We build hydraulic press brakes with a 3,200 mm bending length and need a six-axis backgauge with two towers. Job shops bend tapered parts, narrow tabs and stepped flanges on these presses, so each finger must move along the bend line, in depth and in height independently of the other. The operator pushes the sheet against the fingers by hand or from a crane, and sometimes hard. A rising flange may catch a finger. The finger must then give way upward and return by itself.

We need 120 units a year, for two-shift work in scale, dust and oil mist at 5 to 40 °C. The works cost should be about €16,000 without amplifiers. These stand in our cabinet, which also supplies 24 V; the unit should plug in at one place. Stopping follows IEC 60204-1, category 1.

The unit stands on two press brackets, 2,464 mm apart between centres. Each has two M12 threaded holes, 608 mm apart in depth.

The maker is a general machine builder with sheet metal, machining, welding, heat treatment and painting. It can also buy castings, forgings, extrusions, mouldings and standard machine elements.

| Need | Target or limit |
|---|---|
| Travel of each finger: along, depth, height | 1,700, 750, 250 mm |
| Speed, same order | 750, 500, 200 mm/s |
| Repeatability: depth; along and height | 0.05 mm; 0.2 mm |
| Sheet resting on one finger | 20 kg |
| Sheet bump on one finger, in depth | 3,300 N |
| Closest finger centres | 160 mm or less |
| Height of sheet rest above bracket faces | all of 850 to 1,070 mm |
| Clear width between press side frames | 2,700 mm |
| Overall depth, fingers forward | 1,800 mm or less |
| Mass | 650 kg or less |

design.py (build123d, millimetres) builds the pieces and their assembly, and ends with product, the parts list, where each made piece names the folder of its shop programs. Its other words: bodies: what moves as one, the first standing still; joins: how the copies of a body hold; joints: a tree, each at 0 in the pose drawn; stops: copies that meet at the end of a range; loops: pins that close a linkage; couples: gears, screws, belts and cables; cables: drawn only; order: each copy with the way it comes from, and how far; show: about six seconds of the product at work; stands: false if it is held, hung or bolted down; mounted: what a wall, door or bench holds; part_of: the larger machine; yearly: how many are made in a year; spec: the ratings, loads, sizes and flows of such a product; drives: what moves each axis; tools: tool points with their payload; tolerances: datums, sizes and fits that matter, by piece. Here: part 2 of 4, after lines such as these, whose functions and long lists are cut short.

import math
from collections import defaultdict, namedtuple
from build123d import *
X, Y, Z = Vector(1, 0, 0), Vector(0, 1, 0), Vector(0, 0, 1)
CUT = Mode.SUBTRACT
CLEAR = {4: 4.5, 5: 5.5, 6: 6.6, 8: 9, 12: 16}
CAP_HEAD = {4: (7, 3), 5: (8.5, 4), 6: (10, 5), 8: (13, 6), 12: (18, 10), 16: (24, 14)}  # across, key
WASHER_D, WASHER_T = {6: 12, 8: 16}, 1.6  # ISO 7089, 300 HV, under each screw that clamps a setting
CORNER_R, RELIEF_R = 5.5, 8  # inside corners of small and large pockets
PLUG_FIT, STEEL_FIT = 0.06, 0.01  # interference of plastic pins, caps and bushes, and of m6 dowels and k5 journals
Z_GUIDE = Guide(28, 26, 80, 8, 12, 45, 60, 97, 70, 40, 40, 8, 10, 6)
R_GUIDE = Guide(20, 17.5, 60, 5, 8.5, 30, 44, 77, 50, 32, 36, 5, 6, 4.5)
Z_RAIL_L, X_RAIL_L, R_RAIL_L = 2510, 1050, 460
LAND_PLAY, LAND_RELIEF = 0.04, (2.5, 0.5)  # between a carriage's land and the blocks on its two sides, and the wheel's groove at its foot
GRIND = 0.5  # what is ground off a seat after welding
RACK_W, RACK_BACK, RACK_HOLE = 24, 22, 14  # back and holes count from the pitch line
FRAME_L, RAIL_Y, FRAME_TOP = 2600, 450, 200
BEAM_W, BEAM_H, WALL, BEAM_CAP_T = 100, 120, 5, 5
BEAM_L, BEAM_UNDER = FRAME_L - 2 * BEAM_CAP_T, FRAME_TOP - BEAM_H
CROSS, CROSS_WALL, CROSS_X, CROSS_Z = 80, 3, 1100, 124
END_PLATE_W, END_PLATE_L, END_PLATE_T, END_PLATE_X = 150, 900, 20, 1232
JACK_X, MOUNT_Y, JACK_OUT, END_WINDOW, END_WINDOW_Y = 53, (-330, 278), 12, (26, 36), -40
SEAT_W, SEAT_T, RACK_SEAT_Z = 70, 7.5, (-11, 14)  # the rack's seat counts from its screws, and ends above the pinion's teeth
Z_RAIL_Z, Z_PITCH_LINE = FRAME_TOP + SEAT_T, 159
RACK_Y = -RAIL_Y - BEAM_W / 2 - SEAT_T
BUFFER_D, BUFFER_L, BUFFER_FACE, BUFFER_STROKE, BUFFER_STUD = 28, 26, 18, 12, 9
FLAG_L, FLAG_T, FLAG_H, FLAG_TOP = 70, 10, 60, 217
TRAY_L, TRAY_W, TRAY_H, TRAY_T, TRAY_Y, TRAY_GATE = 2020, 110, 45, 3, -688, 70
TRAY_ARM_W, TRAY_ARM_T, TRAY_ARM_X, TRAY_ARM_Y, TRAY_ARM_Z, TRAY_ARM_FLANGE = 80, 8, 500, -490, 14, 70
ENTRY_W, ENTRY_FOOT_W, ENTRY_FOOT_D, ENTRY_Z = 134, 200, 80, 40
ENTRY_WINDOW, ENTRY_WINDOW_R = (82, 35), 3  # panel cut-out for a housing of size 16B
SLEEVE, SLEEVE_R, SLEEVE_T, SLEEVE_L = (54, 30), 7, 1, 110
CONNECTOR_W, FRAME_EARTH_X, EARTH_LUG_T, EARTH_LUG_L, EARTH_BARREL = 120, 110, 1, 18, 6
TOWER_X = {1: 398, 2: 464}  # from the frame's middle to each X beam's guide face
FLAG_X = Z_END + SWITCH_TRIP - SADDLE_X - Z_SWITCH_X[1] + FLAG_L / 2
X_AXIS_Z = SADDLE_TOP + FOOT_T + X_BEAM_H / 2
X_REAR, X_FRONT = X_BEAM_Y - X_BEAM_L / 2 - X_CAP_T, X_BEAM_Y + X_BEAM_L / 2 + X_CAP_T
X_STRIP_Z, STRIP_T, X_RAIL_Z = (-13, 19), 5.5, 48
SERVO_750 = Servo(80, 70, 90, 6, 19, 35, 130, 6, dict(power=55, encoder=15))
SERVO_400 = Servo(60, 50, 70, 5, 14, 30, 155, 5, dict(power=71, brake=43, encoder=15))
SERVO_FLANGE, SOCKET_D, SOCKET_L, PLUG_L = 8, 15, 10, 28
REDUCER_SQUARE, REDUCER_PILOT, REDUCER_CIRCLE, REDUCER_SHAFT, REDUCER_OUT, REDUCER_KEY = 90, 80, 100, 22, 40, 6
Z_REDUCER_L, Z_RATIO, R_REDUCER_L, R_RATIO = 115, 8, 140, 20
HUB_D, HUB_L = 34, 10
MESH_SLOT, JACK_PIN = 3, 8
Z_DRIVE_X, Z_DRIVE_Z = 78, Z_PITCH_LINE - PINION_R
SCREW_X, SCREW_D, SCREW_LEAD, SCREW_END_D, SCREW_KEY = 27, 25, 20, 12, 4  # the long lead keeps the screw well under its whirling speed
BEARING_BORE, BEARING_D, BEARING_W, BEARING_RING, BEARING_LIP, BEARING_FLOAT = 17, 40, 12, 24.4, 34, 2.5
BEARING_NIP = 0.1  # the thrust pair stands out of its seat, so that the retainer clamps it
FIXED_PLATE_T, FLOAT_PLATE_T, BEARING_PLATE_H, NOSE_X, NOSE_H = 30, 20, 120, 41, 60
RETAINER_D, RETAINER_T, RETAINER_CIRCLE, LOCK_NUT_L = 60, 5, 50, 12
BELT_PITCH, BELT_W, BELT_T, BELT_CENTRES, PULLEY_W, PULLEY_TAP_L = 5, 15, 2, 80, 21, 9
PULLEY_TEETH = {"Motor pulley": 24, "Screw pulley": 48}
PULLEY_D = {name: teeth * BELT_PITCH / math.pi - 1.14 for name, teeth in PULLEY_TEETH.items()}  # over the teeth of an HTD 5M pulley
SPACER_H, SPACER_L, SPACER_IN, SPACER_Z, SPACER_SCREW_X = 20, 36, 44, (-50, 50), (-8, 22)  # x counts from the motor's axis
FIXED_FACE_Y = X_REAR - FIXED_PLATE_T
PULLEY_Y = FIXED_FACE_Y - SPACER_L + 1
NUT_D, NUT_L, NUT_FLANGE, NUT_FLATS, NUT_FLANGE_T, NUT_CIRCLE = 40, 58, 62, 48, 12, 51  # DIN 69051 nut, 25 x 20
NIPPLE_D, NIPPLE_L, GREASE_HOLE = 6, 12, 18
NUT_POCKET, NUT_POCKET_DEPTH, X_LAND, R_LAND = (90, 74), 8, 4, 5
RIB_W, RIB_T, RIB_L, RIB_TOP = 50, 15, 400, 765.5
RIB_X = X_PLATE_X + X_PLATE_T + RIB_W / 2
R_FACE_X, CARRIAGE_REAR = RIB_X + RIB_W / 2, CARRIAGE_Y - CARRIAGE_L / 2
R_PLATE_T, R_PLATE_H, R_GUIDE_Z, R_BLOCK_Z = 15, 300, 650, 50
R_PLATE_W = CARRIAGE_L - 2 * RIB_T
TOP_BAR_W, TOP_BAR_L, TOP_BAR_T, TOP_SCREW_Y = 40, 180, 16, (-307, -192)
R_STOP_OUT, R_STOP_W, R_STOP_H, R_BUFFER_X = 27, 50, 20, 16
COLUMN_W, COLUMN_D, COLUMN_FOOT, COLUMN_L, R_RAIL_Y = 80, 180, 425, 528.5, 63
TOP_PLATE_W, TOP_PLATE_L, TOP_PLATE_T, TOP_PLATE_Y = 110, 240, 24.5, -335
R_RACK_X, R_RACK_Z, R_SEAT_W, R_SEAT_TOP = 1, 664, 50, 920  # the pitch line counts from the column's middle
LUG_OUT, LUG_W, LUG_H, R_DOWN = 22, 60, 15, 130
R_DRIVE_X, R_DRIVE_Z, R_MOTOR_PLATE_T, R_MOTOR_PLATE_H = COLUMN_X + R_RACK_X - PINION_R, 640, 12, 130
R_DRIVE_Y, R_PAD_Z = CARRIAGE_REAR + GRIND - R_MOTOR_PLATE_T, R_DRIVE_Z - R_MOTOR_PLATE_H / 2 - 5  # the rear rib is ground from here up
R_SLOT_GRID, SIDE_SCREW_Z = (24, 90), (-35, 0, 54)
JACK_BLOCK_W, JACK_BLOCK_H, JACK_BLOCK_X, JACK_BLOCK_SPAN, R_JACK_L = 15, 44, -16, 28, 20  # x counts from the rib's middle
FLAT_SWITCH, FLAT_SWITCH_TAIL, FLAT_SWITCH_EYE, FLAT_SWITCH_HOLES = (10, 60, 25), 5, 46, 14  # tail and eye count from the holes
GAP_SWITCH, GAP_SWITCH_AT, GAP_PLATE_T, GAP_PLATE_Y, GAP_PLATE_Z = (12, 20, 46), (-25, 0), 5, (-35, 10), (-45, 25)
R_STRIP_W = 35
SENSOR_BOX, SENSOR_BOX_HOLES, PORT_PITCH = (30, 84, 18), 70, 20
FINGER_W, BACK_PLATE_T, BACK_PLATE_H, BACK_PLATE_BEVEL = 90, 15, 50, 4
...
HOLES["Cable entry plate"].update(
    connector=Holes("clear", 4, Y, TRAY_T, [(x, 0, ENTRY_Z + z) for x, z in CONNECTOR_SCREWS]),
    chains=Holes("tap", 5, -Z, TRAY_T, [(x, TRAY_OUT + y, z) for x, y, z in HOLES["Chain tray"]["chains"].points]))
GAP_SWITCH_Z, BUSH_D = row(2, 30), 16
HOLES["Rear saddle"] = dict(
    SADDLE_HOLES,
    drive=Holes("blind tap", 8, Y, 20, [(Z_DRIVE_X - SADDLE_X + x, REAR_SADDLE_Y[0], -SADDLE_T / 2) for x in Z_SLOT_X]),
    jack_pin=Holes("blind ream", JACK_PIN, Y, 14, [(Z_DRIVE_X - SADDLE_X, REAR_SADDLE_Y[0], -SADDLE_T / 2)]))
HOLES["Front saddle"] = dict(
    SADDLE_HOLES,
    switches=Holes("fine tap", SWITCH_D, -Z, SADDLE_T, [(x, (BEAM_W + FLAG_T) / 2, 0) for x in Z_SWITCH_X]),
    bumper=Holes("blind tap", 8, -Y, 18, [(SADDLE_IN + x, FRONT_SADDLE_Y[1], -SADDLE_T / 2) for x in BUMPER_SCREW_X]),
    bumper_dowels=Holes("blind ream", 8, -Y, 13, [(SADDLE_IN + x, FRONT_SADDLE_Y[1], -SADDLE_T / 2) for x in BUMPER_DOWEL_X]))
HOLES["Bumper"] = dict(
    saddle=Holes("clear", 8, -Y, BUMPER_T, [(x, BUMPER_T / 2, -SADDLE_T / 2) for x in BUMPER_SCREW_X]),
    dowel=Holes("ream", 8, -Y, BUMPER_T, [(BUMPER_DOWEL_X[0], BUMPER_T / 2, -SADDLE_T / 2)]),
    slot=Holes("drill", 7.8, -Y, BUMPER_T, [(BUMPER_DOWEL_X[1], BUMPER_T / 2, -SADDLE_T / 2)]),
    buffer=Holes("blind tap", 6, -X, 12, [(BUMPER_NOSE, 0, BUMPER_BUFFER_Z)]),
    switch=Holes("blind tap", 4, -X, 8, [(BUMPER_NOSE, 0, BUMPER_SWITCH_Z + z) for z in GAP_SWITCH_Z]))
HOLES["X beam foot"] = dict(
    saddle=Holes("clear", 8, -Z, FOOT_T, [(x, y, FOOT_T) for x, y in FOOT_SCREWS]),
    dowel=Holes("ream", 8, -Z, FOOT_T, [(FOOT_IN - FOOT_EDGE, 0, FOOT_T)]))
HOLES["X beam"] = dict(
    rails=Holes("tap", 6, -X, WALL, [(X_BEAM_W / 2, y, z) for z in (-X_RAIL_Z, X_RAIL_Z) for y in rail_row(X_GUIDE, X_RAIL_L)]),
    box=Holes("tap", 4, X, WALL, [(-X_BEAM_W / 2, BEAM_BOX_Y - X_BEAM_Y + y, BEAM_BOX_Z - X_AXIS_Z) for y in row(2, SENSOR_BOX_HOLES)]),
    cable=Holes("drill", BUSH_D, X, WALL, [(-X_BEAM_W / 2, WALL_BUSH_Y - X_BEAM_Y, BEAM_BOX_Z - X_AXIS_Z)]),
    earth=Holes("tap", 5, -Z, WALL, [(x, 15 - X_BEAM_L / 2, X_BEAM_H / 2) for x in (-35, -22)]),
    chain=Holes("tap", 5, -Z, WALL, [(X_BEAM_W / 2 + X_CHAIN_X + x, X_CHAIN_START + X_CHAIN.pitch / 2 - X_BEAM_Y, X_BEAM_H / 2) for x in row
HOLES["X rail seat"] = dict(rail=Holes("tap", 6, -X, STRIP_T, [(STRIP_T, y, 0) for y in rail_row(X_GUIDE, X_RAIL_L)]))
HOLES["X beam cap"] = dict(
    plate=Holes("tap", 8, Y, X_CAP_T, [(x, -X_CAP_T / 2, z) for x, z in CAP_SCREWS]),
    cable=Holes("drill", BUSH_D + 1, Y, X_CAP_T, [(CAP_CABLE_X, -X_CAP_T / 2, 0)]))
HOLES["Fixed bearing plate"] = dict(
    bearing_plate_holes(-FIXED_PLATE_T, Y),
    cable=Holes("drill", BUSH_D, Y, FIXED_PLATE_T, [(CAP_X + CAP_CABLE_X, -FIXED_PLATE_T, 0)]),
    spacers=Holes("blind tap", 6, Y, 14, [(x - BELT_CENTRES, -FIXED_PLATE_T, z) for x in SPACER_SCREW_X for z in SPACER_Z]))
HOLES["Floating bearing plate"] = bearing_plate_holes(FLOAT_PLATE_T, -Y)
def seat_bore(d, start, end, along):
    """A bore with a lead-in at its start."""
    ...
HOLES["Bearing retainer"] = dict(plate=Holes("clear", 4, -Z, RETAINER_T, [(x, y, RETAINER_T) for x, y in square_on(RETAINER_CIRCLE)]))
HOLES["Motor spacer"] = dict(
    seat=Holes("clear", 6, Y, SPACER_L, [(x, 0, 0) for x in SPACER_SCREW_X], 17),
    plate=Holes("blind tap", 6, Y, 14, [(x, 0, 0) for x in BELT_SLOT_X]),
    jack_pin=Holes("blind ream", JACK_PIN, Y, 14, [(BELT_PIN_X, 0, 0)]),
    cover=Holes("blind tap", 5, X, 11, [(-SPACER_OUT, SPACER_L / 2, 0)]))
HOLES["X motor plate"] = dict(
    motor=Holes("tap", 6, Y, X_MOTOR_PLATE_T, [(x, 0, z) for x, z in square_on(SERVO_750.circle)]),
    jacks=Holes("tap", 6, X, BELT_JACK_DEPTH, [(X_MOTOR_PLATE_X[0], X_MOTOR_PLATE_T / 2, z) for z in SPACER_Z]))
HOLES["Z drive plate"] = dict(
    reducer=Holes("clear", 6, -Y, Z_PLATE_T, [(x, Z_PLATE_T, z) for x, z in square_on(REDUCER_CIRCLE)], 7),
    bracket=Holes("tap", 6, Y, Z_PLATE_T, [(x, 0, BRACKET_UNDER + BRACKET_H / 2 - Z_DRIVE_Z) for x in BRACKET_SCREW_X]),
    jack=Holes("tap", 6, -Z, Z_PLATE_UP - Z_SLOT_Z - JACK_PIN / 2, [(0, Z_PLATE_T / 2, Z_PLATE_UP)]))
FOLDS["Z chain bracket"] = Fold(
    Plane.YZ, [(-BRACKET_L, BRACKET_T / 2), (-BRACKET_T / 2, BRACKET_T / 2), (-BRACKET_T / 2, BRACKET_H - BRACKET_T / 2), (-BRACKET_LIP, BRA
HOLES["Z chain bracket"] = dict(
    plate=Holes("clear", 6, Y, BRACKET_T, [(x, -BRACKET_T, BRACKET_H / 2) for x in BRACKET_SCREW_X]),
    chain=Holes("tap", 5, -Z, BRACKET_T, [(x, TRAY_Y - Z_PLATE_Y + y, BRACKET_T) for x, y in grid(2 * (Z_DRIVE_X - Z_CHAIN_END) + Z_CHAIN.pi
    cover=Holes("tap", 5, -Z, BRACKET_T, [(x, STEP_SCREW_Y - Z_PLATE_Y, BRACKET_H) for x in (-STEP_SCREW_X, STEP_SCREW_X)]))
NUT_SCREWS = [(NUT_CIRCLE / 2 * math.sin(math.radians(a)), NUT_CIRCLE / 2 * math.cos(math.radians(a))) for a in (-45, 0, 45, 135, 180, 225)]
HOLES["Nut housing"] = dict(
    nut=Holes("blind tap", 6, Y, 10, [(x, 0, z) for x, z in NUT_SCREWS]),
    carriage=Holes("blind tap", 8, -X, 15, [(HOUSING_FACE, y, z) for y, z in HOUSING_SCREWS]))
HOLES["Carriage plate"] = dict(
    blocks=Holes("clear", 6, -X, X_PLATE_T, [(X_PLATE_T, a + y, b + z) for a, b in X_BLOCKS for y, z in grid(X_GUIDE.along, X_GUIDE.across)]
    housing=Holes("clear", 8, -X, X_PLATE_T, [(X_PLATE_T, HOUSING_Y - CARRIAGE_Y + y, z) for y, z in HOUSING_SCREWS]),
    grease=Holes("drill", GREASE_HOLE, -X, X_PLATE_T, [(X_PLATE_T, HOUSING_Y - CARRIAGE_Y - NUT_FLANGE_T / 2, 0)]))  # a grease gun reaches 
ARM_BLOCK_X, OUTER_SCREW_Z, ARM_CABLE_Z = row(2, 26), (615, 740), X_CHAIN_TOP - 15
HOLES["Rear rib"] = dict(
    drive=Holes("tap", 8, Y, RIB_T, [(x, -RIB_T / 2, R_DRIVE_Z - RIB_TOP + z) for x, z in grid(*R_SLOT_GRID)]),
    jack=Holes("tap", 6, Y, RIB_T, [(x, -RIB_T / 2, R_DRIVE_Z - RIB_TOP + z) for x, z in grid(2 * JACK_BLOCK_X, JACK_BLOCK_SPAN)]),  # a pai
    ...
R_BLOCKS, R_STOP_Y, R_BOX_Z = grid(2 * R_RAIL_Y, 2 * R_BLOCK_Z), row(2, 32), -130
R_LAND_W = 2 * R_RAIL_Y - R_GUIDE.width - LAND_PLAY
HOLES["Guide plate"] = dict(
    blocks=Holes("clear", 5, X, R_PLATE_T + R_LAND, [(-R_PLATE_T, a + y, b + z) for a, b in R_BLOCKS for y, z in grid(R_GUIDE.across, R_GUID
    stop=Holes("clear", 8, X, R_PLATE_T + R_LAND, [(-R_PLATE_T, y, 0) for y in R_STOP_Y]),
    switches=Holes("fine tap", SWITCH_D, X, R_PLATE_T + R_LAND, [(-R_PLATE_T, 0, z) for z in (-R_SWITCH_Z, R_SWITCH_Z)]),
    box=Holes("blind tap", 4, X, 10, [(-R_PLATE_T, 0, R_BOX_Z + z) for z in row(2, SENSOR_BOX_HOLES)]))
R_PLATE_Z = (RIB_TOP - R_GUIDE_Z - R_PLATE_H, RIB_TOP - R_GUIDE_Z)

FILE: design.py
def make_guide_plate():
    with BuildPart() as part:
        block((-R_PLATE_T, 0), R_PLATE_W, R_PLATE_Z)
        block((-LAND_RELIEF[1], 0), R_LAND_W + 2 * LAND_RELIEF[0], R_PLATE_Z, CUT)
        block((-LAND_RELIEF[1], R_LAND), R_LAND_W, R_PLATE_Z)  # the blocks bear on this land when the sheet bumps
        drill("Guide plate")
    return part.part


TOP_BAR_AT = Vector(R_FACE_X - TOP_BAR_W / 2, CARRIAGE_REAR, RIB_TOP)
HOLES["Top bar"] = dict(cover=Holes("tap", 6, -Z, TOP_BAR_T, [(0, y - CARRIAGE_REAR, TOP_BAR_T) for y in TOP_SCREW_Y]))


def make_top_bar():
    with BuildPart() as part:
        block(TOP_BAR_W, (0, TOP_BAR_L), (0, TOP_BAR_T))
        drill("Top bar")
    return part.part


HOLES["R stop block"] = dict(
    plate=Holes("blind tap", 8, X, 18, [(0, y, 0) for y in R_STOP_Y]),
    buffers=Holes("tap", 6, -Z, R_STOP_H, [(R_BUFFER_X, 0, R_STOP_H / 2)]))


def make_r_stop_block():
    with BuildPart() as part:
        block((0, R_STOP_OUT), R_STOP_W, R_STOP_H)
        drill("R stop block")
    return part.part


R_SLOT_X = RIB_X - R_DRIVE_X
R_MOTOR_PLATE_X = (R_SLOT_X - RIB_W / 2 + 1, TOWER_COVER_AT.X + INNER_W - SHEET - R_DRIVE_X)
R_SLOTS = [(R_SLOT_X + x, z) for x, z in grid(*R_SLOT_GRID)]
HOLES["R motor plate"] = dict(
    reducer=Holes("clear", 6, -Y, R_MOTOR_PLATE_T, [(x, R_MOTOR_PLATE_T, z) for x, z in square_on(REDUCER_CIRCLE)], 6.5),
    cover=Holes("blind tap", 5, -X, 11, [(R_MOTOR_PLATE_X[1], R_MOTOR_PLATE_T / 2, z) for z in SIDE_SCREW_Z]))
HOLES["R jack block"] = dict(
    rib=Holes("clear", 6, Y, R_MOTOR_PLATE_T, [(0, 0, z) for z in row(2, JACK_BLOCK_SPAN)]),
    jack=Holes("tap", 6, X, JACK_BLOCK_W, [(-JACK_BLOCK_W / 2, R_MOTOR_PLATE_T / 2, 0)]))
JACK_NOTCH_X, JACK_NOTCH_H = R_SLOT_X + JACK_BLOCK_X - JACK_BLOCK_W / 2 + R_JACK_L, JACK_BLOCK_H + 4


def make_r_jack_block():
    with BuildPart() as part:
        block(JACK_BLOCK_W, (0, R_MOTOR_PLATE_T), JACK_BLOCK_H)
        drill("R jack block")
    return part.part


def make_r_motor_plate_left():
    with BuildPart() as part:
        block(R_MOTOR_PLATE_X, (0, R_MOTOR_PLATE_T), R_MOTOR_PLATE_H)
        seat_bore(REDUCER_PILOT, 0, R_MOTOR_PLATE_T, Y)  # pilot of a 90-frame reducer
        with BuildSketch(Plane.XZ):  # slots that set the mesh
            with Locations(*R_SLOTS):
                SlotCenterToCenter(MESH_SLOT, CLEAR[8])
            with Locations((JACK_NOTCH_X, 0)):  # the jack screw bears on the floor of this notch
                RectangleRounded(RIB_W, JACK_NOTCH_H, CORNER_R, align=(Align.MAX, Align.CENTER))
        extrude(amount=-R_MOTOR_PLATE_T, mode=CUT)
        drill("R motor plate")
    return part.part


def make_r_motor_plate_right():
    return right_hand(make_r_motor_plate_left())


GAP_PLATE_AT = Vector(TOWER_COVER_AT.X + INNER_W + GAP_PLATE_T / 2, R_DRIVE_Y + R_MOTOR_PLATE_T / 2, R_DRIVE_Z)
HOLES["Gap switch plate"] = dict(
    cover=Holes("clear", 5, -X, GAP_PLATE_T, [(GAP_PLATE_T / 2, 0, z) for z in SIDE_SCREW_Z[:2]]),
    switch=Holes("tap", 4, -X, GAP_PLATE_T, [(GAP_PLATE_T / 2, GAP_SWITCH_AT[0], GAP_SWITCH_AT[1] + z) for z in GAP_SWITCH_Z]))


def make_gap_switch_plate():
    with BuildPart() as part:
        block(GAP_PLATE_T, GAP_PLATE_Y, GAP_PLATE_Z)
        drill("Gap switch plate")
    return part.part


def make_chain_arm_block():
    with BuildPart() as part:
        extrude(tube_section(Plane.XZ, RIB_W, ARM_BLOCK_H, ARM_BLOCK_WALL), ARM_BLOCK_L, dir=Y)
    return part.part


CHAIN_ARM_AT = Vector(RIB_X, CARRIAGE_REAR - ARM_BLOCK_L - BRACKET_T, X_CHAIN_TOP - X_CHAIN.height / 2)
FOLDS["Chain arm"] = Fold(Plane.YZ, [(CHAIN_ARM_D, -BRACKET_T / 2), (BRACKET_T / 2, -BRACKET_T / 2), (BRACKET_T / 2, -CHAIN_ARM_H)], BRACKET_T, BRACKET_T)
HOLES["Chain arm"] = dict(
    rib=Holes("clear", 6, Y, BRACKET_T, [(x, 0, ARM_BLOCK_Z - CHAIN_ARM_AT.Z) for x in ARM_BLOCK_X]),
    chain=Holes("tap", 5, -Z, BRACKET_T, [(X_CHAIN_X - RIB_X + x, X_CHAIN_END + X_CHAIN.pitch / 2 - CHAIN_ARM_AT.Y, 0) for x in row(2, X_CHAIN.holes)]))


def make_chain_arm_left():
    with BuildPart() as part:
        extrude(bent_section("Chain arm", -CHAIN_ARM_OUT), CHAIN_ARM_OUT + RIB_W / 2, dir=X)
        block((-RIB_W / 2 - 3, RIB_W / 2), (ARM_BLOCK_L, CHAIN_ARM_D), (-BRACKET_T, 0), CUT)  # room for the rear rib
        drill("Chain arm")
    return part.part


def make_chain_arm_right():
    return right_hand(make_chain_arm_left())


# ---------------------------------------------------------------- R column and finger

R_RACK_SCREWS, R_RACK_DOWELS = ([p[0] for p in HOLES["R rack"][use].points] for use in ("seat", "dowels"))
HOLES["Column"] = dict(
    rails=Holes("tap", 5, X, WALL, [(-COLUMN_W / 2, y, R_RAIL_L / 2 + z) for y in (-R_RAIL_Y, R_RAIL_Y) for z in rail_row(R_GUIDE, R_RAIL_L)]),
    rack=Holes("tap", 6, Y, WALL, [(R_RACK_X + RACK_HOLE, -COLUMN_D / 2, R_RACK_Z - COLUMN_FOOT + z) for z in R_RACK_SCREWS]))


def make_column_left():
    with BuildPart() as part:
        extrude(tube_section(Plane.XY, COLUMN_W, COLUMN_D, WALL), COLUMN_L)
        drill("Column")
    return part.part


def make_column_right():
    return right_hand(make_column_left())


HOLES["R rail seat"] = dict(rail=Holes("tap", 5, X, STRIP_T, [(-STRIP_T, 0, z) for z in rail_row(R_GUIDE, R_RAIL_L)]))
HOLES["R rack seat"] = dict(
    rack=Holes("tap", 6, Y, STRIP_T, [(R_RACK_X + RACK_HOLE, -STRIP_T / 2, z) for z in R_RACK_SCREWS]),
    dowels=Holes("ream", 6, Y, STRIP_T, [(R_RACK_X + RACK_HOLE, -STRIP_T / 2, z) for z in R_RACK_DOWELS]))


def make_r_rail_seat():
    with BuildPart() as part:
        block((-STRIP_T, 0), R_STRIP_W, R_RAIL_L)
        block((-STRIP_T - GRIND, 0), (-R_STRIP_W / 2, -R_GUIDE.rail_w / 2), R_RAIL_L)  # unground under the shoulder
        drill("R rail seat")
    return part.part


def make_r_rail_shoulder():
    return rail_shoulder(R_GUIDE, R_RAIL_L)  # backs the rail's outer side, as the guide plate's land does the blocks' inner side


def make_r_rack_seat_left():
    with BuildPart() as part:
        block(R_SEAT_W, STRIP_T, (COLUMN_FOOT - R_RACK_Z, R_SEAT_TOP - R_RACK_Z))
        drill("R rack seat")
    return part.part


def make_r_rack_seat_right():
    return right_hand(make_r_rack_seat_left())


def make_stop_lug():
    with BuildPart() as part:
        block((-LUG_OUT, 0), LUG_W, LUG_H)
    return part.part


BASE_SCREWS, BASE_DOWEL_Y = [(x, y + 105) for x, y in grid(24, 140)], (55, 155)
BACK_SCREWS = [(-30, 37), (30, 37), (-15, 13), (15, 13)]
GUARD_SCREW_X, TIP_SCREWS = row(2, 44), [(x, -8) for x in row(2, 30)]

HOLES["Top plate"] = dict(
    finger=Holes("tap", 8, -Z, TOP_PLATE_T, [(x, BACK_PLATE_T + y, 0) for x, y in BASE_SCREWS]),
    dowels=Holes("ream", 8, -Z, TOP_PLATE_T, [(0, BACK_PLATE_T + y, 0) for y in BASE_DOWEL_Y]))


def make_top_plate():
    with BuildPart() as part:
        block(TOP_PLATE_W, (0, TOP_PLATE_L), (-TOP_PLATE_T, 0))
        drill("Top plate")
    return part.part


HOLES["Finger base"] = dict(
    plate=Holes("clear", 8, -Z, BASE_FLOOR, [(x, y, BASE_FLOOR) for x, y in BASE_SCREWS], 9),
    dowels=Holes("ream", 8, -Z, BASE_FLOOR, [(0, y, BASE_FLOOR) for y in BASE_DOWEL_Y]),
    clamp=Holes("tap", 8, Z, BASE_FLOOR, [(0, TRIM_GAP + CLAMP_Y + y, 0) for y in row(2, CLAMP_SPAN)]),
    back=Holes("blind tap", 6, Y, 14, [(x, 0, z) for x, z in BACK_SCREWS]))


def make_finger_base():
    with BuildPart() as part:
        block(FINGER_W, (0, BASE_L), (0, BASE_H))
        block(BASE_CHANNEL, (0, BASE_L), (BASE_FLOOR, BASE_H), CUT)
        block(FINGER_W, (BASE_WALL_L, BASE_L), (BASE_LOW, BASE_H), CUT)
        drill("Finger base")
    return part.part


HOLES["Finger back plate"] = dict(
    base=Holes("clear", 6, Y, BACK_PLATE_T, [(x, 0, z) for x, z in BACK_SCREWS], 6.5),
    key=Holes("drill", 7.5, Y, BACK_PLATE_T, [(0, 0, BASE_FLOOR + TRIM_Z)]))  # a hex key reaches the trim screw


def make_finger_back_plate():
    with BuildPart() as part:
        block(FINGER_W, (0, BACK_PLATE_T), (0, BACK_PLATE_H))
        chamfer(part.edges().filter_by(Axis.Y).group_by(Axis.Z)[-1], BACK_PLATE_BEVEL)
        drill("Finger back plate")
    return part.part


FORK_FLOOR = PIVOT_Z + ARM_UNDER
HOLES["Finger body"] = dict(
    trim=Holes("blind tap", 8, Y, 26, [(0, 0, TRIM_Z)]),
    guard=Holes("blind tap", 5, Y, 12, [(x, 0, BODY_H - GUARD_H / 2) for x in GUARD_SCREW_X]),
    pivot=Holes("ream", PIVOT_D, -X, BODY_W, [(BODY_W / 2, PIVOT_Y, PIVOT_Z)]))


def make_finger_body():
    with BuildPart() as part:
        block(TONGUE_W, (0, BODY_L), (0, BODY_H))
        block(TONGUE_W, (0, BODY_LIP), (0, FORK_FLOOR))  # the lip that the arm rests on
        block(BODY_W, (0, BODY_L), (BODY_NECK, BODY_H))
        block(BODY_W, (BODY_CHEEK[0], BODY_L), (BODY_CHEEK[1], BODY_H))
        fillet(part.edges().filter_by(Axis.X).sort_by_distance((0, BODY_CHEEK[0], BODY_NECK))[:2], RELIEF_R)
        with BuildSketch(Plane.XY.offset(BODY_H)):
            with Locations((0, FORK_Y)):
                RectangleRounded(FORK_W, BODY_L, CORNER_R, align=(Align.CENTER, Align.MIN))
        extrude(amount=FORK_FLOOR - BODY_H, mode=CUT)
        with BuildSketch(Plane.XY.offset(BODY_H)):
            with Locations((0, CLAMP_Y)):
                RectangleRounded(*CLAMP_POCKET, CORNER_R)
        extrude(amount=-CLAMP_SINK, mode=CUT)
        with BuildSketch():
            with Locations((0, CLAMP_Y)):
                SlotCenterToCenter(CLAMP_SPAN + TRIM, CLEAR[8], rotation=90)
        extrude(amount=BODY_H, mode=CUT)
        drill("Finger body")
    return part.part


HOLES["Trim guard"] = dict(body=Holes("clear", 5, Y, GUARD_T, [(x, -GUARD_T, 0) for x in GUARD_SCREW_X]))


def make_trim_guard():
    with BuildPart() as part:
        block(GUARD_W, (-GUARD_T, 0), GUARD_H)
        drill("Trim guard")
    return part.part


HOLES["Finger arm"] = dict(
    pivot=Holes("ream", PIVOT_D, -X, TANG_W, [(TANG_W / 2, 0, 0)]),
    tip=Holes("blind tap", 6, -Y, 14, [(x, ARM_L, z) for x, z in TIP_SCREWS]))
# The flat heel of the tang lands on the fork's floor 10 degrees before the arm's balance, so that the arm falls back.
HEEL_FOOT = (ARM_UNDER * math.sin(math.radians(FLIP)), ARM_UNDER * math.cos(math.radians(FLIP)))
HEEL = [(HEEL_FOOT[0] - (TANG_TOP - HEEL_FOOT[1]) / math.tan(math.radians(FLIP)), TANG_TOP), HEEL_FOOT, (0, ARM_UNDER)]


def make_finger_arm():
    with BuildPart() as part:
        with BuildSketch(Plane.YZ):
            Polygon(*HEEL, (TANG_L, ARM_UNDER), (TANG_L, TANG_TOP), align=None)
        extrude(amount=TANG_W / 2, both=True)
        block(ARM_W, (TANG_L, ARM_L), (ARM_UNDER, ARM_TOP))
        with BuildSketch():
            with Locations(*((0, y) for y in ARM_WINDOW_Y)):
                RectangleRounded(*ARM_WINDOW, CORNER_R)
        extrude(amount=ARM_H, both=True, mode=CUT)
        drill("Finger arm")
    return part.part


TIP_UNDER = ARM_TOP - TIP_H
TIP_GROOVE_Y, TIP_GROOVE_Z = TIP_L + TIP_GRIND + TIP_GROOVE / 2, TIP_UNDER + LEDGE_H - TIP_GROOVE_SINK
HOLES["Finger tip"] = dict(arm=Holes("clear", 6, -Y, TIP_L, [(x, TIP_L, z) for x, z in TIP_SCREWS], 12))


def make_finger_tip():
    with BuildPart() as part:
        block(TIP_W, (0, TIP_L), (TIP_UNDER, ARM_TOP))
        chamfer(part.edges().filter_by(Axis.X).sort_by_distance((0, TIP_L, ARM_TOP))[0], TIP_BEVEL)  # the gauge face ends below the pivot: a bump presses the arm down
        block(TIP_W, (-TIP_KEY, 0), (TIP_UNDER, ARM_UNDER))  # keys the tip to the arm's underside
        block(TIP_W, (0, TIP_L + LEDGE_L), (TIP_UNDER, TIP_UNDER + LEDGE_H))  # second gauge face, and a rest for the sheet
        block(TIP_W, (TIP_L, TIP_GROOVE_Y + TIP_GROOVE / 2), (TIP_GROOVE_Z, ARM_TOP), CUT)  # the ground face runs on below the ledge
        rod(TIP_GROOVE, -TIP_W, TIP_W, X, [(0, TIP_GROOVE_Y, TIP_GROOVE_Z)], CUT)  # takes burrs and dirt, and rounds the corner for the quench
        drill("Finger tip")
    return part.part


PIN_GROOVE_Z = BODY_W + 0.2


def make_finger_pin():
    with BuildPart() as part:
        rod(PIN_HEAD_D, -PIN_HEAD_T, 0)
        rod(PIN_D, 0, BODY_W + PIN_END)
        chamfer(part.edges().sort_by(Axis.Z)[-1], 0.5)
        rod(PIN_D, PIN_GROOVE_Z, PIN_GROOVE_Z + CLIP_T + 0.1, mode=CUT)
        rod(CLIP_GROOVE, 0, BODY_W + PIN_END)  # groove for a DIN 6799 clip
    return part.part


# ---------------------------------------------------------------- covers

HALF = SHEET / 2
FOLDS["Rear cover shell"] = Fold(Plane.XY, [(STEP_W, HALF), (HALF - TALL_W, HALF), (HALF - TALL_W, REAR_COVER_D + COVER_TAB[0])], SHEET, SHEET)
TAB_Z = X_AXIS_Z - REAR_COVER_AT.Z
HOLES["Rear cover shell"] = dict(tab=Holes("wide", 5, X, SHEET, [(-TALL_W, FIXED_FACE_Y - SPACER_L / 2 - REAR_COVER_AT.Y, TAB_Z + z) for z in SPACER_Z]))


def make_rear_cover_shell_left():
    front, wall, door = (REAR_COVER_D, REAR_COVER_D + COVER_TAB[0]), (-TALL_W, 0), TRAY_Y - REAR_COVER_AT.Y
    with BuildPart() as part:
        extrude(bent_section("Rear cover shell", -STEP_H), STEP_H + TALL_H, dir=Z)
        block((0, STEP_W), (0, SHEET), (0, TALL_H), CUT)
        block(wall, front, (-STEP_H, TAB_Z - COVER_TAB[1] / 2), CUT)
        block(wall, front, (TAB_Z + COVER_TAB[1] / 2, TALL_H), CUT)
        block(wall, (door - CHAIN_DOOR[0] / 2, door + CHAIN_DOOR[0] / 2), (-STEP_H, CHAIN_DOOR[1] - STEP_H), CUT)
        with BuildSketch(Plane.XZ):
            with Locations(*((UPPER_VENT_X, z) for z in UPPER_VENT_Z)):
                SlotOverall(UPPER_VENT_L, VENT_W)
            with Locations(*((x, z) for x in LOWER_VENT_X for z in LOWER_VENT_Z)), GridLocations(0, VENT_PAIR, 1, 2):
                SlotOverall(LOWER_VENT_L, VENT_W)
        extrude(amount=-SHEET, mode=CUT)
        drill("Rear cover shell")
    return part.part


def make_rear_cover_shell_right():
    return right_hand(make_rear_cover_shell_left())


FOLDS["Rear cover step"] = Fold(
    Plane.XZ, [(SHEET - TALL_W, TALL_H - HALF), (-HALF, TALL_H - HALF), (-HALF, -HALF), (STEP_W - HALF, -HALF), (STEP_W - HALF, -STEP_H)], SHEET, SHEET)
HOLES["Rear cover step"] = dict(
    bracket=Holes("wide", 5, -Z, SHEET, [(Z_DRIVE_X - REAR_COVER_AT.X + x, STEP_SCREW_Y - REAR_COVER_AT.Y, 0) for x in (-STEP_SCREW_X, STEP_SCREW_X)]))


def make_rear_cover_step_left():
    with BuildPart() as part:
        extrude(bent_section("Rear cover step", -SHEET), REAR_COVER_D - SHEET, dir=Y)
        block((-TALL_W, 3 * SHEET - TALL_W), (0, 3 * SHEET), (0, TALL_H), CUT)  # clears the shell's bend
        block((-COVER_NOTCH[0], 0), (REAR_COVER_D - COVER_NOTCH[1], REAR_COVER_D), (TALL_H - COVER_NOTCH[2], TALL_H), CUT)
        with BuildSketch(Plane.YZ):
            with Locations(*((y, SIDE_VENT_Z) for y in SIDE_VENT_Y)):
                SlotOverall(SIDE_VENT_L, VENT_W, rotation=SIDE_VENT_ANGLE)
        extrude(amount=-SHEET, mode=CUT)
        drill("Rear cover step")
    return part.part


def make_rear_cover_step_right():
    return right_hand(make_rear_cover_step_left())


def make_rear_cover_wing():
    with BuildPart() as part:
        with BuildSketch(Plane.XZ):
            Polygon(*WING, align=None)
        extrude(amount=HALF, both=True)
    return part.part


def half_shell(width):
    """The middle line of a half of the tower cover; the width is negative for the outer half."""
    edge, wall = math.copysign(SEAM / 2, width), width - math.copysign(HALF, width)
    return Fold(Plane.XZ, [(edge, -HALF), (wall, -HALF), (wall, -TOWER_COVER_H)], SHEET, COVER_R - SHEET)


def half_hood(width):
    edge, wall, top = math.copysign(SEAM / 2, width), width - math.copysign(HALF, width), HOOD_H / 2 - HALF
    return Fold(Plane.XZ, [(edge, top), (wall, top), (wall, -top), (edge, -top)], SHEET, COVER_R - SHEET)


FOLDS.update({"Outer tower shell": half_shell(-OUTER_W), "Inner tower shell": half_shell(INNER_W), "Outer hood": half_hood(-HOOD_OUTER_W), "Inner hood": half_hood(HOOD_INNER_W)})
HOLES["Outer tower shell"] = dict(
    top=Holes("wide", 6, -Z, SHEET, [(TOP_BAR_AT.X - TOWER_COVER_AT.X, y - TOWER_COVER_AT.Y, 0) for y in TOP_SCREW_Y]),
    side=Holes("wide", 5, X, SHEET, [(-OUTER_W, CARRIAGE_REAR + RIB_T / 2 - TOWER_COVER_AT.Y, z - TOWER_COVER_AT.Z) for z in OUTER_SCREW_Z]))
HOLES["Inner tower shell"] = dict(
    side=Holes("wide", 5, -X, SHEET, [(INNER_W, R_DRIVE_Y + R_MOTOR_PLATE_T / 2 - TOWER_COVER_AT.Y, R_DRIVE_Z + z - TOWER_COVER_AT.Z) for z in SIDE_SCREW_Z]))


def make_outer_tower_shell_left():
    with BuildPart() as part:
        extrude(bent_section("Outer tower shell", -SHEET), OUTER_L - SHEET, dir=Y)
        block((-COLUMN_CUT, 0), (INNER_L, OUTER_L), (-SHEET, 0), CUT)
        drill("Outer tower shell")
    return part.part


def make_outer_tower_shell_right():
    return right_hand(make_outer_tower_shell_left())


def make_inner_tower_shell_left():
    with BuildPart() as part:
        extrude(bent_section("Inner tower shell", -SHEET), INNER_L - SHEET, dir=Y)
        drill("Inner tower shell")
    return part.part


def make_inner_tower_shell_right():
    return right_hand(make_inner_tower_shell_left())


def tower_back(width, hood_width, side):
    with BuildPart() as part:
        block((side * SEAM / 2, side * width), SHEET, (-TOWER_COVER_H, 0))
        fillet(part.edges().filter_by(Axis.Y).sort_by_distance((side * width, 0, 0))[0], COVER_R)
        block((0, side * (hood_width - HOOD_LAND)), SHEET, (-TOWER_COVER_H, HOOD_H - HOOD_LAND - TOWER_COVER_H), CUT)
    return part.part


def make_outer_tower_back():
    return tower_back(OUTER_W, HOOD_OUTER_W, -1)


def make_inner_tower_back():
    return tower_back(INNER_W, HOOD_INNER_W, 1)


STRAP_SCREW_X = row(2, STRAP_L - STRAP_W)
HOLES["Outer hood"] = dict(strap=Holes("clear", 4, -Z, HOOD_H, [(STRAP_X + x, -STRAP_W / 2, HOOD_H / 2) for x in STRAP_SCREW_X]))  # a pair for each tower
HOLES["Hood strap"] = dict(hood=Holes("clear", 4, -Z, STRAP_T, [(x, 0, STRAP_T) for x in STRAP_SCREW_X]))


def make_outer_hood():
    with BuildPart() as part:
        extrude(bent_section("Outer hood"), HOOD_L - SHEET, dir=-Y)
        with BuildSketch():
            with Locations(*((HOOD_VENT_X, y) for y in HOOD_VENT_Y)):
                SlotOverall(HOOD_VENT_L - HOOD_VENT_W, HOOD_VENT_W / 2)
        extrude(amount=HOOD_H, both=True, mode=CUT)
        drill("Outer hood")
    return part.part


def make_inner_hood():
    with BuildPart() as part:
        extrude(bent_section("Inner hood"), HOOD_L - SHEET, dir=-Y)
    return part.part


def make_outer_hood_end():
    with BuildPart() as part:
        block((-HOOD_OUTER_W, -SEAM / 2), SHEET, HOOD_H)
        fillet(part.edges().filter_by(Axis.Y).group_by(Axis.X)[0], COVER_R)
        with BuildSketch(Plane.XZ):
            with Locations(*((HOOD_VENT_X, z) for z in HOOD_VENT_Z)):
                SlotOverall(HOOD_VENT_L, HOOD_VENT_W)
        extrude(amount=SHEET, both=True, mode=CUT)
    return part.part


def make_inner_hood_end():
    with BuildPart() as part:
        block((SEAM / 2, HOOD_INNER_W), SHEET, HOOD_H)
        fillet(part.edges().filter_by(Axis.Y).group_by(Axis.X)[-1], COVER_R)
    return part.part


def make_hood_strap():
    with BuildPart() as part:
        with BuildSketch():
            SlotOverall(STRAP_L, STRAP_W)
        extrude(amount=STRAP_T)
        drill("Hood strap")
    return part.part


# ---------------------------------------------------------------- drives, bearings, chains and small parts (bought)

def keyed_bore(d, key, length, start=0):
    """A bore with a DIN 6885 keyway toward +x."""
    rod(d, start, start + length, mode=CUT)
    block((0, d / 2 + key / 2 - 0.2), key, (start, start + length), CUT)


def keyed_shaft(d, key, start, end, keyed):
    rod(d, start, end)
    block((0, d / 2 + key / 2 - 0.5), key, keyed)


def sockets(servo):
    """Where the sockets stand on a servo."""
    return [(servo.square / 2, 0, z - servo.length) for z in servo.sockets.values()]


for name, servo in (("Servo 750 W", SERVO_750), ("Servo 400 W", SERVO_400)):
    HOLES[name] = dict(flange=Holes("clear", servo.screw, Z, SERVO_FLANGE, [(x, y, -SERVO_FLANGE) for x, y in square_on(servo.circle)]))
for name, servo, length in (("Z reducer", SERVO_750, Z_REDUCER_L), ("R reducer", SERVO_400, R_REDUCER_L)):
    HOLES[name] = dict(
        plate=Holes("tap", 6, -Z, 13, [(x, y, 0) for x, y in square_on(REDUCER_CIRCLE)]),
        motor=Holes("tap", servo.screw, Z, 14, [(x, y, -length) for x, y in square_on(servo.circle)]))


def make_servo(name, servo):
    with BuildPart() as part:
        with BuildSketch():
            RectangleRounded(servo.square, servo.square, 5)
        extrude(amount=-servo.length)
        with BuildSketch(Plane.XY.offset(-SERVO_FLANGE)):  # the corners stand back for the screws
            with GridLocations(servo.square, servo.square, 2, 2):
                RectangleRounded(0.37 * servo.square, 0.37 * servo.square, 5)
        extrude(amount=-servo.length, mode=CUT)
        rod(servo.pilot - 0.02, 0, 3)
        rod(SOCKET_D, 0, SOCKET_L, X, sockets(servo))
        rod(servo.shaft + 0.1, 10 - servo.length, 3, mode=CUT)
        rod(servo.square / 2 + 1, -15, -85, mode=CUT)
        drill(name)
    return part.part


def make_rotor(servo):
    with BuildPart() as part:
        keyed_shaft(servo.shaft, servo.key, 10.1 - servo.length, servo.out, (servo.out - 22, servo.out - 2))
        rod(servo.square / 2, -15.1, -84.9)
    return part.part


INPUT_D, INPUT_L, INPUT_SCREW_Z, CARRIER_D = 40, 45, 20, 64
for name, servo in (("Z reducer input", SERVO_750), ("R reducer input", SERVO_400)):
    HOLES[name] = dict(lock=Holes("tap", 6, X, (INPUT_D - servo.shaft) / 2 + 0.8, [(-INPUT_D / 2, 0, INPUT_SCREW_Z)]))


def make_reducer(name, servo, length):
    with BuildPart() as part:
        for square, start, height in ((REDUCER_SQUARE, 0, 40 - length), (servo.square, -length, 40)):
            with BuildSketch(Plane.XY.offset(start)):
                RectangleRounded(square, square, 5)
            extrude(amount=height)
        rod(REDUCER_PILOT - 0.02, 0, 5)
        rod(30.1, -10, 5, mode=CUT)
        rod(CARRIER_D + 0.1, -10, INPUT_L + 5 - length, mode=CUT)
        rod(INPUT_D + 0.1, -length, -10, mode=CUT)
        rod(servo.pilot, -length, 4 - length, mode=CUT)
        rod(10, -REDUCER_SQUARE, REDUCER_SQUARE, X, [(0, 0, INPUT_SCREW_Z - length)], CUT)  # a hex key reaches the hub's screw
        drill(name)
    return part.part

def make_reducer_output(length):
    with BuildPart() as part:
        rod(CARRIER_D, -10.1, INPUT_L + 5.1 - length)  # planet carrier
        rod(30, -11, REDUCER_OUT - RACK_W - HUB_L)
        keyed_shaft(REDUCER_SHAFT, REDUCER_KEY, 0, REDUCER_OUT, (10, REDUCER_OUT - 2))
    return part.part


def make_reducer_input(name, servo):
    with BuildPart() as part:
        rod(INPUT_D, 4.5, INPUT_L + 4.5)  # hub and sun wheel
        keyed_bore(servo.shaft, servo.key, servo.out + 1)
        drill(name)
    return part.part


SCREW_SHOULDER = FIXED_FACE_Y + 2 * BEARING_W - BEARING_NIP - PULLEY_Y  # along the screw, from its driven end
SCREW_FLOAT = X_FRONT + FLOAT_PLATE_T - BEARING_W - BEARING_FLOAT - PULLEY_Y


def make_ball_screw():
    with BuildPart() as part:
        keyed_shaft(SCREW_END_D, SCREW_KEY, 0, PULLEY_W, (2, PULLEY_W - 3))
        rod(BEARING_BORE, PULLEY_W, SCREW_FLOAT + BEARING_W)
        rod(BEARING_BORE + STEEL_FIT, SCREW_SHOULDER - 2 * BEARING_W + 2, SCREW_FLOAT + BEARING_W)
        rod(22, SCREW_SHOULDER, SCREW_FLOAT)
        rod(SCREW_D, SCREW_SHOULDER + 10, SCREW_FLOAT - 8)
        rod(16.2, SCREW_FLOAT, SCREW_FLOAT + BEARING_W + 4)  # DIN 471 groove
        rod(BEARING_BORE, SCREW_FLOAT + BEARING_W + 1.1, SCREW_FLOAT + BEARING_W + 4)
    return part.part


HOLES["Ball nut"] = dict(flange=Holes("clear", 6, Y, NUT_FLANGE_T, [(x, -NUT_FLANGE_T, z) for x, z in NUT_SCREWS]))


def make_ball_nut():
    with BuildPart() as part:
        rod(NUT_FLANGE, -NUT_FLANGE_T, 0, Y)
        block(NUT_FLATS, NUT_FLANGE, NUT_FLANGE, Mode.INTERSECT)
        rod(NUT_D - 0.02, 0, NUT_L, Y)
        rod(NIPPLE_D, 0, NUT_FLATS / 2 + NIPPLE_L, X, [(0, -NUT_FLANGE_T / 2, 0)])  # grease nipple
        rod(SCREW_D + 0.1, -NUT_FLANGE_T, NUT_L, Y, mode=CUT)
        drill("Ball nut")
    return part.part


def make_ring(bore, d, width):
    with BuildPart() as part:
        rod(d, 0, width)
        if bore:
            rod(bore, 0, width, mode=CUT)
    return part.part


def make_clip(bore, d, gap):
    with BuildPart() as part:
        add(make_ring(bore, d, CLIP_T))
        block((0, d), gap, (0, CLIP_T), CUT)
    return part.part


def make_lock_nut():
    with BuildPart() as part:
        with BuildSketch(Plane.XY.offset(RETAINER_T)):
            RegularPolygon(12, 6, major_radius=False)
        extrude(amount=LOCK_NUT_L - RETAINER_T)
        rod(23, 0, RETAINER_T)
        rod(BEARING_BORE, 0, LOCK_NUT_L, mode=CUT)
    return part.part


PULLEY_TAP_D = SCREW_END_D + 2 * PULLEY_TAP_L  # the large pulley is tapped near its bore only, under a clearance hole
for name, bore, d in (("Motor pulley", SERVO_750.shaft, PULLEY_D["Motor pulley"]), ("Screw pulley", SCREW_END_D, PULLEY_TAP_D)):
    HOLES[name] = dict(lock=Holes("tap", 5, X, (d - bore) / 2 + 0.6, [(-d / 2, 0, PULLEY_W / 2)]))
HOLES["Screw pulley"].update(key=Holes("clear", 5, -X, (PULLEY_D["Screw pulley"] - PULLEY_TAP_D) / 2, HOLES["Screw pulley"]["lock"].points))


def make_pulley(name, bore, key, flanged):
    with BuildPart() as part:
        with BuildSketch():
            Circle(PULLEY_D[name] / 2)
            with PolarLocations(PULLEY_D[name] / 2 - 0.6, PULLEY_TEETH[name]):
                Circle(1.55, mode=CUT)
        extrude(amount=PULLEY_W)
        for start in (0, PULLEY_W - 2) if flanged else ():
            rod(PULLEY_D[name] + 6, start, start + 2)
        keyed_bore(bore, key, PULLEY_W)
        drill(name)
    return part.part


def make_belt():
    small, large = PULLEY_D["Motor pulley"] / 2, PULLEY_D["Screw pulley"] / 2
    lean = math.degrees(math.asin((large - small) / BELT_CENTRES))
    with BuildPart() as part:
        with BuildSketch(Plane.XZ):
            for grow, mode in ((BELT_T, Mode.ADD), (0.02, CUT)):
                with BuildLine():
                    motor = CenterArc((-BELT_CENTRES / 2, 0), small + grow, 90 + lean, 180 - 2 * lean)
                    screw = CenterArc((BELT_CENTRES / 2, 0), large + grow, 270 - lean, 180 + 2 * lean)
                    Line(motor @ 1, screw @ 0)
                    Line(screw @ 1, motor @ 0)
                make_face(mode=mode)
        extrude(amount=BELT_W / 2, both=True)
    return part.part


for axis, chain in (("Z", Z_CHAIN), ("X", X_CHAIN)):
    for end, way in (("fixed", -Z), ("moving", Z)):
        HOLES[f"{axis} chain {end} end"] = dict(floor=Holes("clear", 5, way, BAR_T, [(chain.pitch / 2, y, way.Z * (chain.height / 2 - BAR_T)) for y in row(2, chain.holes)]))


def make_chain_link(chain, end=None):
    """A link along +x that bends toward +z. An end link has one bar only, with two screw holes and a cable clamp."""
    inside = chain.width / 2 - CHEEK_T
    with BuildPart() as part:
        with BuildSketch(Plane.XZ.offset(inside)):
            with Locations((chain.pitch / 2, 0)):
                SlotCenterToCenter(chain.pitch, chain.height)
            Circle(CHAIN_PIN_D / 2, mode=CUT)
            with Locations((chain.pitch, 0)):
                Circle((CHAIN_PIN_D + CHAIN_PLAY) / 2, mode=CUT)
        extrude(amount=CHEEK_T)
        for x, face, way, angles in ((0, inside, 1, (180, 180 - chain.limit)), (chain.pitch, inside + CHEEK_T, -1, (0, chain.limit))):
            with BuildSketch(Plane.XZ.offset(face)):  # the lap in which the next link swings
                for angle in angles:
                    with Locations(Location((x, 0), angle) * Pos(chain.pitch / 2, 0)):
                        SlotCenterToCenter(chain.pitch, chain.height + 4 * CHAIN_PLAY)
            extrude(amount=way * (CHEEK_T + CHAIN_PLAY) / 2, mode=CUT)
        mirror(about=Plane.XZ)
        for side in [HOLES[end]["floor"].along.Z] if end else (-1, 1):
            block(((chain.pitch - chain.bar) / 2, (chain.pitch + chain.bar) / 2), 2 * inside, (side * chain.height / 2, side * (chain.height / 2 - BAR_T)))
        if end:
            clamp = ((chain.pitch + chain.bar) / 2 - 2, (chain.pitch + chain.bar) / 2 - 2 + CABLE_CLAMP_L)
            block(clamp, 2 * inside - 1, (side * chain.height / 2, -side * CABLE_CLAMP_GAP))
            block(clamp, 2 * inside - 4, CABLE_CLAMP_GAP, CUT)  # its rubber jaws grip each cable
            drill(end)
    return part.part


def make_buffer(d, length, face):
    with BuildPart() as part:
        rod(d, 0, length)
        fillet(part.edges().filter_by(GeomType.CIRCLE), (d - face) / 2)
        rod(6, -BUFFER_STUD, 0)
    return part.part


def make_plug():
    with BuildPart() as part:
        rod(SOCKET_D + 5, 0, PLUG_L - 8)
        rod(SOCKET_D - 1, 0, PLUG_L)
        rod(SOCKET_D, 0, SOCKET_L, mode=CUT)
    return part.part


HOLES["Sensor box"] = dict(seat=Holes("clear", 4, -Z, SENSOR_BOX[2], [(0, y, SENSOR_BOX[2]) for y in row(2, SENSOR_BOX_HOLES)]))
HOLES["Gap switch"] = dict(seat=Holes("clear", 4, -X, GAP_SWITCH[0], [(GAP_SWITCH[0], 0, z) for z in GAP_SWITCH_Z], 4))
HOLES["Flat switch"] = dict(seat=Holes("clear", 4, -X, FLAT_SWITCH[0], [(FLAT_SWITCH[0], 0, z) for z in row(2, FLAT_SWITCH_HOLES)]))
HOLES["Earth lug"] = dict(stud=Holes("clear", 5, -Z, EARTH_LUG_T, [(0, 0, EARTH_LUG_T)]))
HOLES["Base connector"] = dict(plate=Holes("tap", 4, Y, 10, [(x, 0, z) for x, z in CONNECTOR_SCREWS]))
BOX_PORTS, CONNECTOR_ROOM = [(x, y, SENSOR_BOX[2] + 6) for x in row(2, 14) for y in row(3, PORT_PITCH)], 25


def make_sensor_box():
    with BuildPart() as part:
        block(SENSOR_BOX[0], SENSOR_BOX[1], (0, SENSOR_BOX[2]))
        rod(10, -6, 0, Z, BOX_PORTS)
        drill("Sensor box")
    return part.part


def make_gap_switch():
    with BuildPart() as part:
        block((0, GAP_SWITCH[0]), GAP_SWITCH[1], GAP_SWITCH[2])
        drill("Gap switch")
    return part.part


def make_flat_switch():
    with BuildPart() as part:
        block((0, FLAT_SWITCH[0]), (-FLAT_SWITCH_TAIL, FLAT_SWITCH[1] - FLAT_SWITCH_TAIL), FLAT_SWITCH[2])
        drill("Flat switch")
    return part.part


def make_earth_lug():
    with BuildPart() as part:
        with BuildSketch():
            SlotCenterPoint((3, 0), (0, 0), 10)
        extrude(amount=EARTH_LUG_T)
        rod(EARTH_BARREL - 0.4, 8, EARTH_LUG_L, X, [(0, 0, EARTH_BARREL / 2)])
        drill("Earth lug")
    return part.part


def make_cable_bush(length):
    with BuildPart() as part:
        rod(BUSH_D + PLUG_FIT, -length, 0)
        rod(BUSH_D + 3, 0, 1.5)
        rod(BUSH_D - 3, -length, 1.5, mode=CUT)
    return part.part


def make_base_connector():
    with BuildPart() as part:
        block(CONNECTOR_W, (0, 45), 50)
        block(104, (45, 58), 36)  # the cabinet's hood plugs on here
        block(ENTRY_WINDOW[0] + 4, (0, CONNECTOR_ROOM), ENTRY_WINDOW[1], CUT)
        drill("Base connector")
    return part.part


def make_grommet():
    width, height = ENTRY_WINDOW
    with BuildPart() as part:
        for rim, length in ((0, -TRAY_T), (3, 2)):
            with BuildSketch(Plane.XZ):
                RectangleRounded(width + 2 * rim, height + 2 * rim, ENTRY_WINDOW_R)
                RectangleRounded(*SLEEVE, SLEEVE_R, mode=CUT)
            extrude(amount=length)
        for side in (-1, 1):  # barbs
            block((side * (width / 2 - 2), side * (width / 2 + 0.5)), (TRAY_T, TRAY_T + 1.5), 16)
    return part.part


def make_cable_sleeve():
    with BuildPart() as part:
        with BuildSketch(Plane.XZ):
            for grow, mode in ((PLUG_FIT, Mode.ADD), (-2 * SLEEVE_T, CUT)):
                RectangleRounded(SLEEVE[0] + grow, SLEEVE[1] + grow, SLEEVE_R + grow / 2, mode=mode)
        extrude(amount=SLEEVE_L)
    return part.part


def make_screw(standard, size, length):
    head, key = CAP_HEAD[size]
    with BuildPart() as part:
        rod(size, -length, 0)
        if standard == "ISO4762":
            rod(head, 0, size)
        elif standard == "ISO7380":
            Cone(0.875 * size, 0.45 * size, 0.55 * size, align=(Align.CENTER, Align.CENTER, Align.MIN))
        with BuildSketch(part.faces().sort_by(Axis.Z)[-1]):
            RegularPolygon({"ISO4762": key, "ISO4026": size / 2}.get(standard, key - 1) / 2, 6, major_radius=False)
        extrude(amount=-0.45 * size, mode=CUT)
    return part.part


def make_thin_nut(size):
    with BuildPart() as part:
        with BuildSketch():
            RegularPolygon(CAP_HEAD[size][0] / 2, 6, major_radius=False)
            Circle(size / 2, mode=CUT)
        extrude(amount=size / 2)
    return part.part


# ---------------------------------------------------------------- where each copy goes, and in which order

places, earths, bodies = defaultdict(list), defaultdict(list), defaultdict(list, frame=[])
joins, joints, loops, couples, stops, drives, tools, cables, chains = ([] for _ in range(9))
HANDED = {"Rear saddle", "Front saddle", "X beam", "R motor plate", "Chain arm", "Column", "R rack seat", "Rear cover shell", "Rear cover step", "Outer tower shell", "Inner tower shell"}
SCREW_NAMES = {"ISO4762": "Cap screw", "ISO7380": "Button screw", "ISO4026": "Set screw"}


def frame_at(origin, z=Z, x=None):
    return Plane(origin, x or (Z if abs(z.X) > 0.9 else X), z)


class Bench:
    """A group that is built aside. Places are those on the left tower; on tower 2 they are mirrored."""

    seats = {}

    def __init__(self, name, body, tower=0):
        self.name, self.body, self.tower, self.steps = f"{name} {tower}" if tower else name, body, tower, []

    def way(self, v):
        return Vector(-v.X, v.Y, v.Z) if self.tower == 2 else v

    def point(self, p):
        return self.way(Vector(p) - X * TOWER_X.get(self.tower, 0))

    def place(self, piece, at, even="x", body=None):
        """Adds a copy. even: the piece's own axis across which it is symmetric, so that it suits both towers."""
        at = at if isinstance(at, Plane) else frame_at(at)
        name = piece + ("", " left", " right")[self.tower * (piece in HANDED)]
        x_sign, z_sign = (-1 if self.tower == 2 and even == axis else 1 for axis in "xz")
        places[name].append(Plane(self.point(at.origin), self.way(at.x_dir) * x_sign, self.way(at.z_dir) * z_sign).location)
        copy = f"{name}-{len(places[name])}"
        bodies[body or self.body].append(copy)
        self.seats[copy] = piece, at
        return copy

    def put(self, copies, way, travel):
        self.steps.append({"put": list(copies), "from": self.way(way), "travel": travel})

    def fit(self, piece, spots, way, travel, join=None, even="x", body=None):
        """Puts one copy on, or a list of them in one step. join: how, and to which copies."""
        copies = [self.place(piece, at, even, body) for at in (spots if isinstance(spots, list) else [spots])]
        self.put(copies, way, travel)
        joins.extend([copy, other, join[0]] for copy in copies for other in (join or [])[1:])
        return copies if isinstance(spots, list) else copies[0]

    def mouths(self, copy, use, down=0):
        """Where a screw's head bears in each of these holes."""
        piece, at = self.seats[copy]
        holes = HOLES[piece][use]
        out = at.origin - at.from_local_coords(holes.along)
        return [Plane(at.from_local_coords(p) - out * (holes.sink + down), Y if abs(out.Y) < 0.1 else X, out) for p in holes.points]

    def screws(self, spots, size, length, standard="ISO4762", body=None):
        return self.fit(f"{SCREW_NAMES[standard]} M{size}x{length}", spots, spots[0].z_dir, length + 25, body=body)

    def screw(self, copy, use, length, standard="ISO4762", down=0, body=None):
        return self.screws(self.mouths(copy, use, down), HOLES[self.seats[copy][0]][use].size, length, standard, body)

    def clamp(self, spots, size, length, body=None):
        """Screws that clamp a setting. Each comes with its washer on it."""
        washer = f"Washer M{size}"
        for at in spots:
            pair = Bench(f"M{size} screw with washer {len(places[washer]) + 1} of tower", body or self.body, self.tower)
            pair.screws([at.offset(WASHER_T)], size, length)
            pair.fit(washer, at, -at.z_dir, length + 2)
            self.take(pair, at.z_dir, length + 25)

    def dowel(self, copy, use, length, down, into):
        spots = self.mouths(copy, use, down + length)
        return self.fit(f"Dowel {HOLES[self.seats[copy][0]][use].size}x{length}", spots, spots[0].z_dir, length + max(down, 0) + 2, ("press", into))

    def buffer(self, at, piece="Buffer"):
        return self.fit(piece, at, at.z_dir, BUFFER_STUD + 2)

    def bush(self, piece, copy):
        at = self.mouths(copy, "cable")[0]
        return self.fit(piece, at, at.z_dir, 50, ("press", copy))  # ribbed

    def earth(self, copy, toward):
        """Screws a ring lug onto each of the copy's bare earth spots."""
        for at in self.mouths(copy, "earth"):
            self.screw(self.fit("Earth lug", Plane(at.origin, toward, at.z_dir), at.z_dir, 10, even="y"), "stud", 8)
            earths[self.body].append(at.origin + toward * EARTH_LUG_L + at.z_dir * EARTH_BARREL / 2)

    def take(self, group, way, travel):
        self.steps += [{"group": group.name, "steps": group.steps}, {"put": ["@" + group.name], "from": group.way(way), "travel": travel}]

def frame():
    weld = Bench("frame weldment", "frame")
    middle = FRAME_TOP - BEAM_H / 2
    rear = weld.fit("Rear beam", (0, -RAIL_Y, middle), Z, 10)
    crosses = weld.fit("Cross member", [(x, 0, CROSS_Z) for x in row(3, CROSS_X)], Z, 150, ("weld", rear))
    front = weld.fit("Front beam", (0, RAIL_Y, middle), Y, 50, ("weld", *crosses))
    weld.fit("Stiffener", (0, RAIL_Y, CROSS / 2), -Z, 50, ("weld", front))
    plates = weld.fit("End plate", [(x, 0, BEAM_UNDER) for x in (-END_PLATE_X, END_PLATE_X)], -Z, 50, ("weld", rear, front))
    for beam, y in ((rear, -RAIL_Y), (front, RAIL_Y)):
        strip = weld.fit("Z rail seat", (0, y, FRAME_TOP), Z, 30, ("weld", beam))
        weld.fit("Z rail shoulder", (0, y, Z_RAIL_Z), Z, 30, ("weld", strip))
        for end in (-1, 1):
            weld.fit("Beam cap", (end * (FRAME_L - BEAM_CAP_T) / 2, y, middle), X * end, 30, ("weld", beam))
    seat = weld.fit("Z rack seat", (0, RACK_Y + SEAT_T, Z_PITCH_LINE + RACK_HOLE), -Y, 30, ("weld", rear))

    tray = Bench("tray weldment", "frame")
    trough = tray.fit("Chain tray", (0, TRAY_Y, TRAY_T), Z, 10)
    arms = tray.fit("Tray arm", [(x, TRAY_ARM_Y, 0) for x in (-TRAY_ARM_X, TRAY_ARM_X)], Y, 20, ("weld", trough))
    entry = tray.fit("Cable entry plate", (0, TRAY_ARM_Y, 0), -Z, 100, ("weld", trough))

    b = Bench("frame", "frame")
    b.take(weld, Z, 10)
    b.take(tray, -Z, 100)
    for arm in arms:
        b.screw(arm, "beam", 16)
    b.screw(entry, "beam", 10)
    b.earth(rear, -X)
    grommet = b.fit("Grommet", (0, TRAY_ARM_Y, ENTRY_Z), -Y, 20, ("snap", entry))
    b.fit("Cable sleeve", (0, TRAY_ARM_Y + TRAY_T, ENTRY_Z), -Y, 20, ("press", grommet))
    b.fit("Base connector", (0, TRAY_ARM_Y + TRAY_T, ENTRY_Z), Y, 100)
    b.screw(entry, "connector", 10, "ISO7380")
    for rail in b.fit("Z rail", [(0, y, Z_RAIL_Z) for y in (-RAIL_Y, RAIL_Y)], Z, 50):
        b.screw(rail, "seat", 25)
        b.fit("Rail cap", b.mouths(rail, "seat", 3 - Z_GUIDE.sink), Z, 10, ("press", rail))
    rack = b.fit("Z rack", (0, RACK_Y, Z_PITCH_LINE), -Y, 40)
    b.screw(rack, "seat", 30)
    b.dowel(rack, "dowels", 28, 3, seat)  # reamed through its pilot holes, once its lengths are clocked to the rail and butted with a gauge
    for flag in b.fit("Switch flag", [(x, RAIL_Y + BEAM_W / 2, FLAG_TOP) for x in (-FLAG_X, FLAG_X)], Y, 20):
        b.screw(flag, "beam", 16)  # a tower's home switch meets it first, then its overtravel switch
    for plate in plates:
        for k, at in enumerate(b.mouths(plate, "jacks")):
            length = 45 if (plate, k) == (plates[1], 3) else 80
            b.fit("Jack nut", at, Z, 20)
            b.screws([at.offset(length - END_PLATE_T - JACK_OUT)], 16, length)
        b.fit("Mounting washer", b.mouths(plate, "clamps"), Z, 20)
        b.fit("Mounting screw", b.mouths(plate, "clamps", -2.5), Z, 70)
    return b
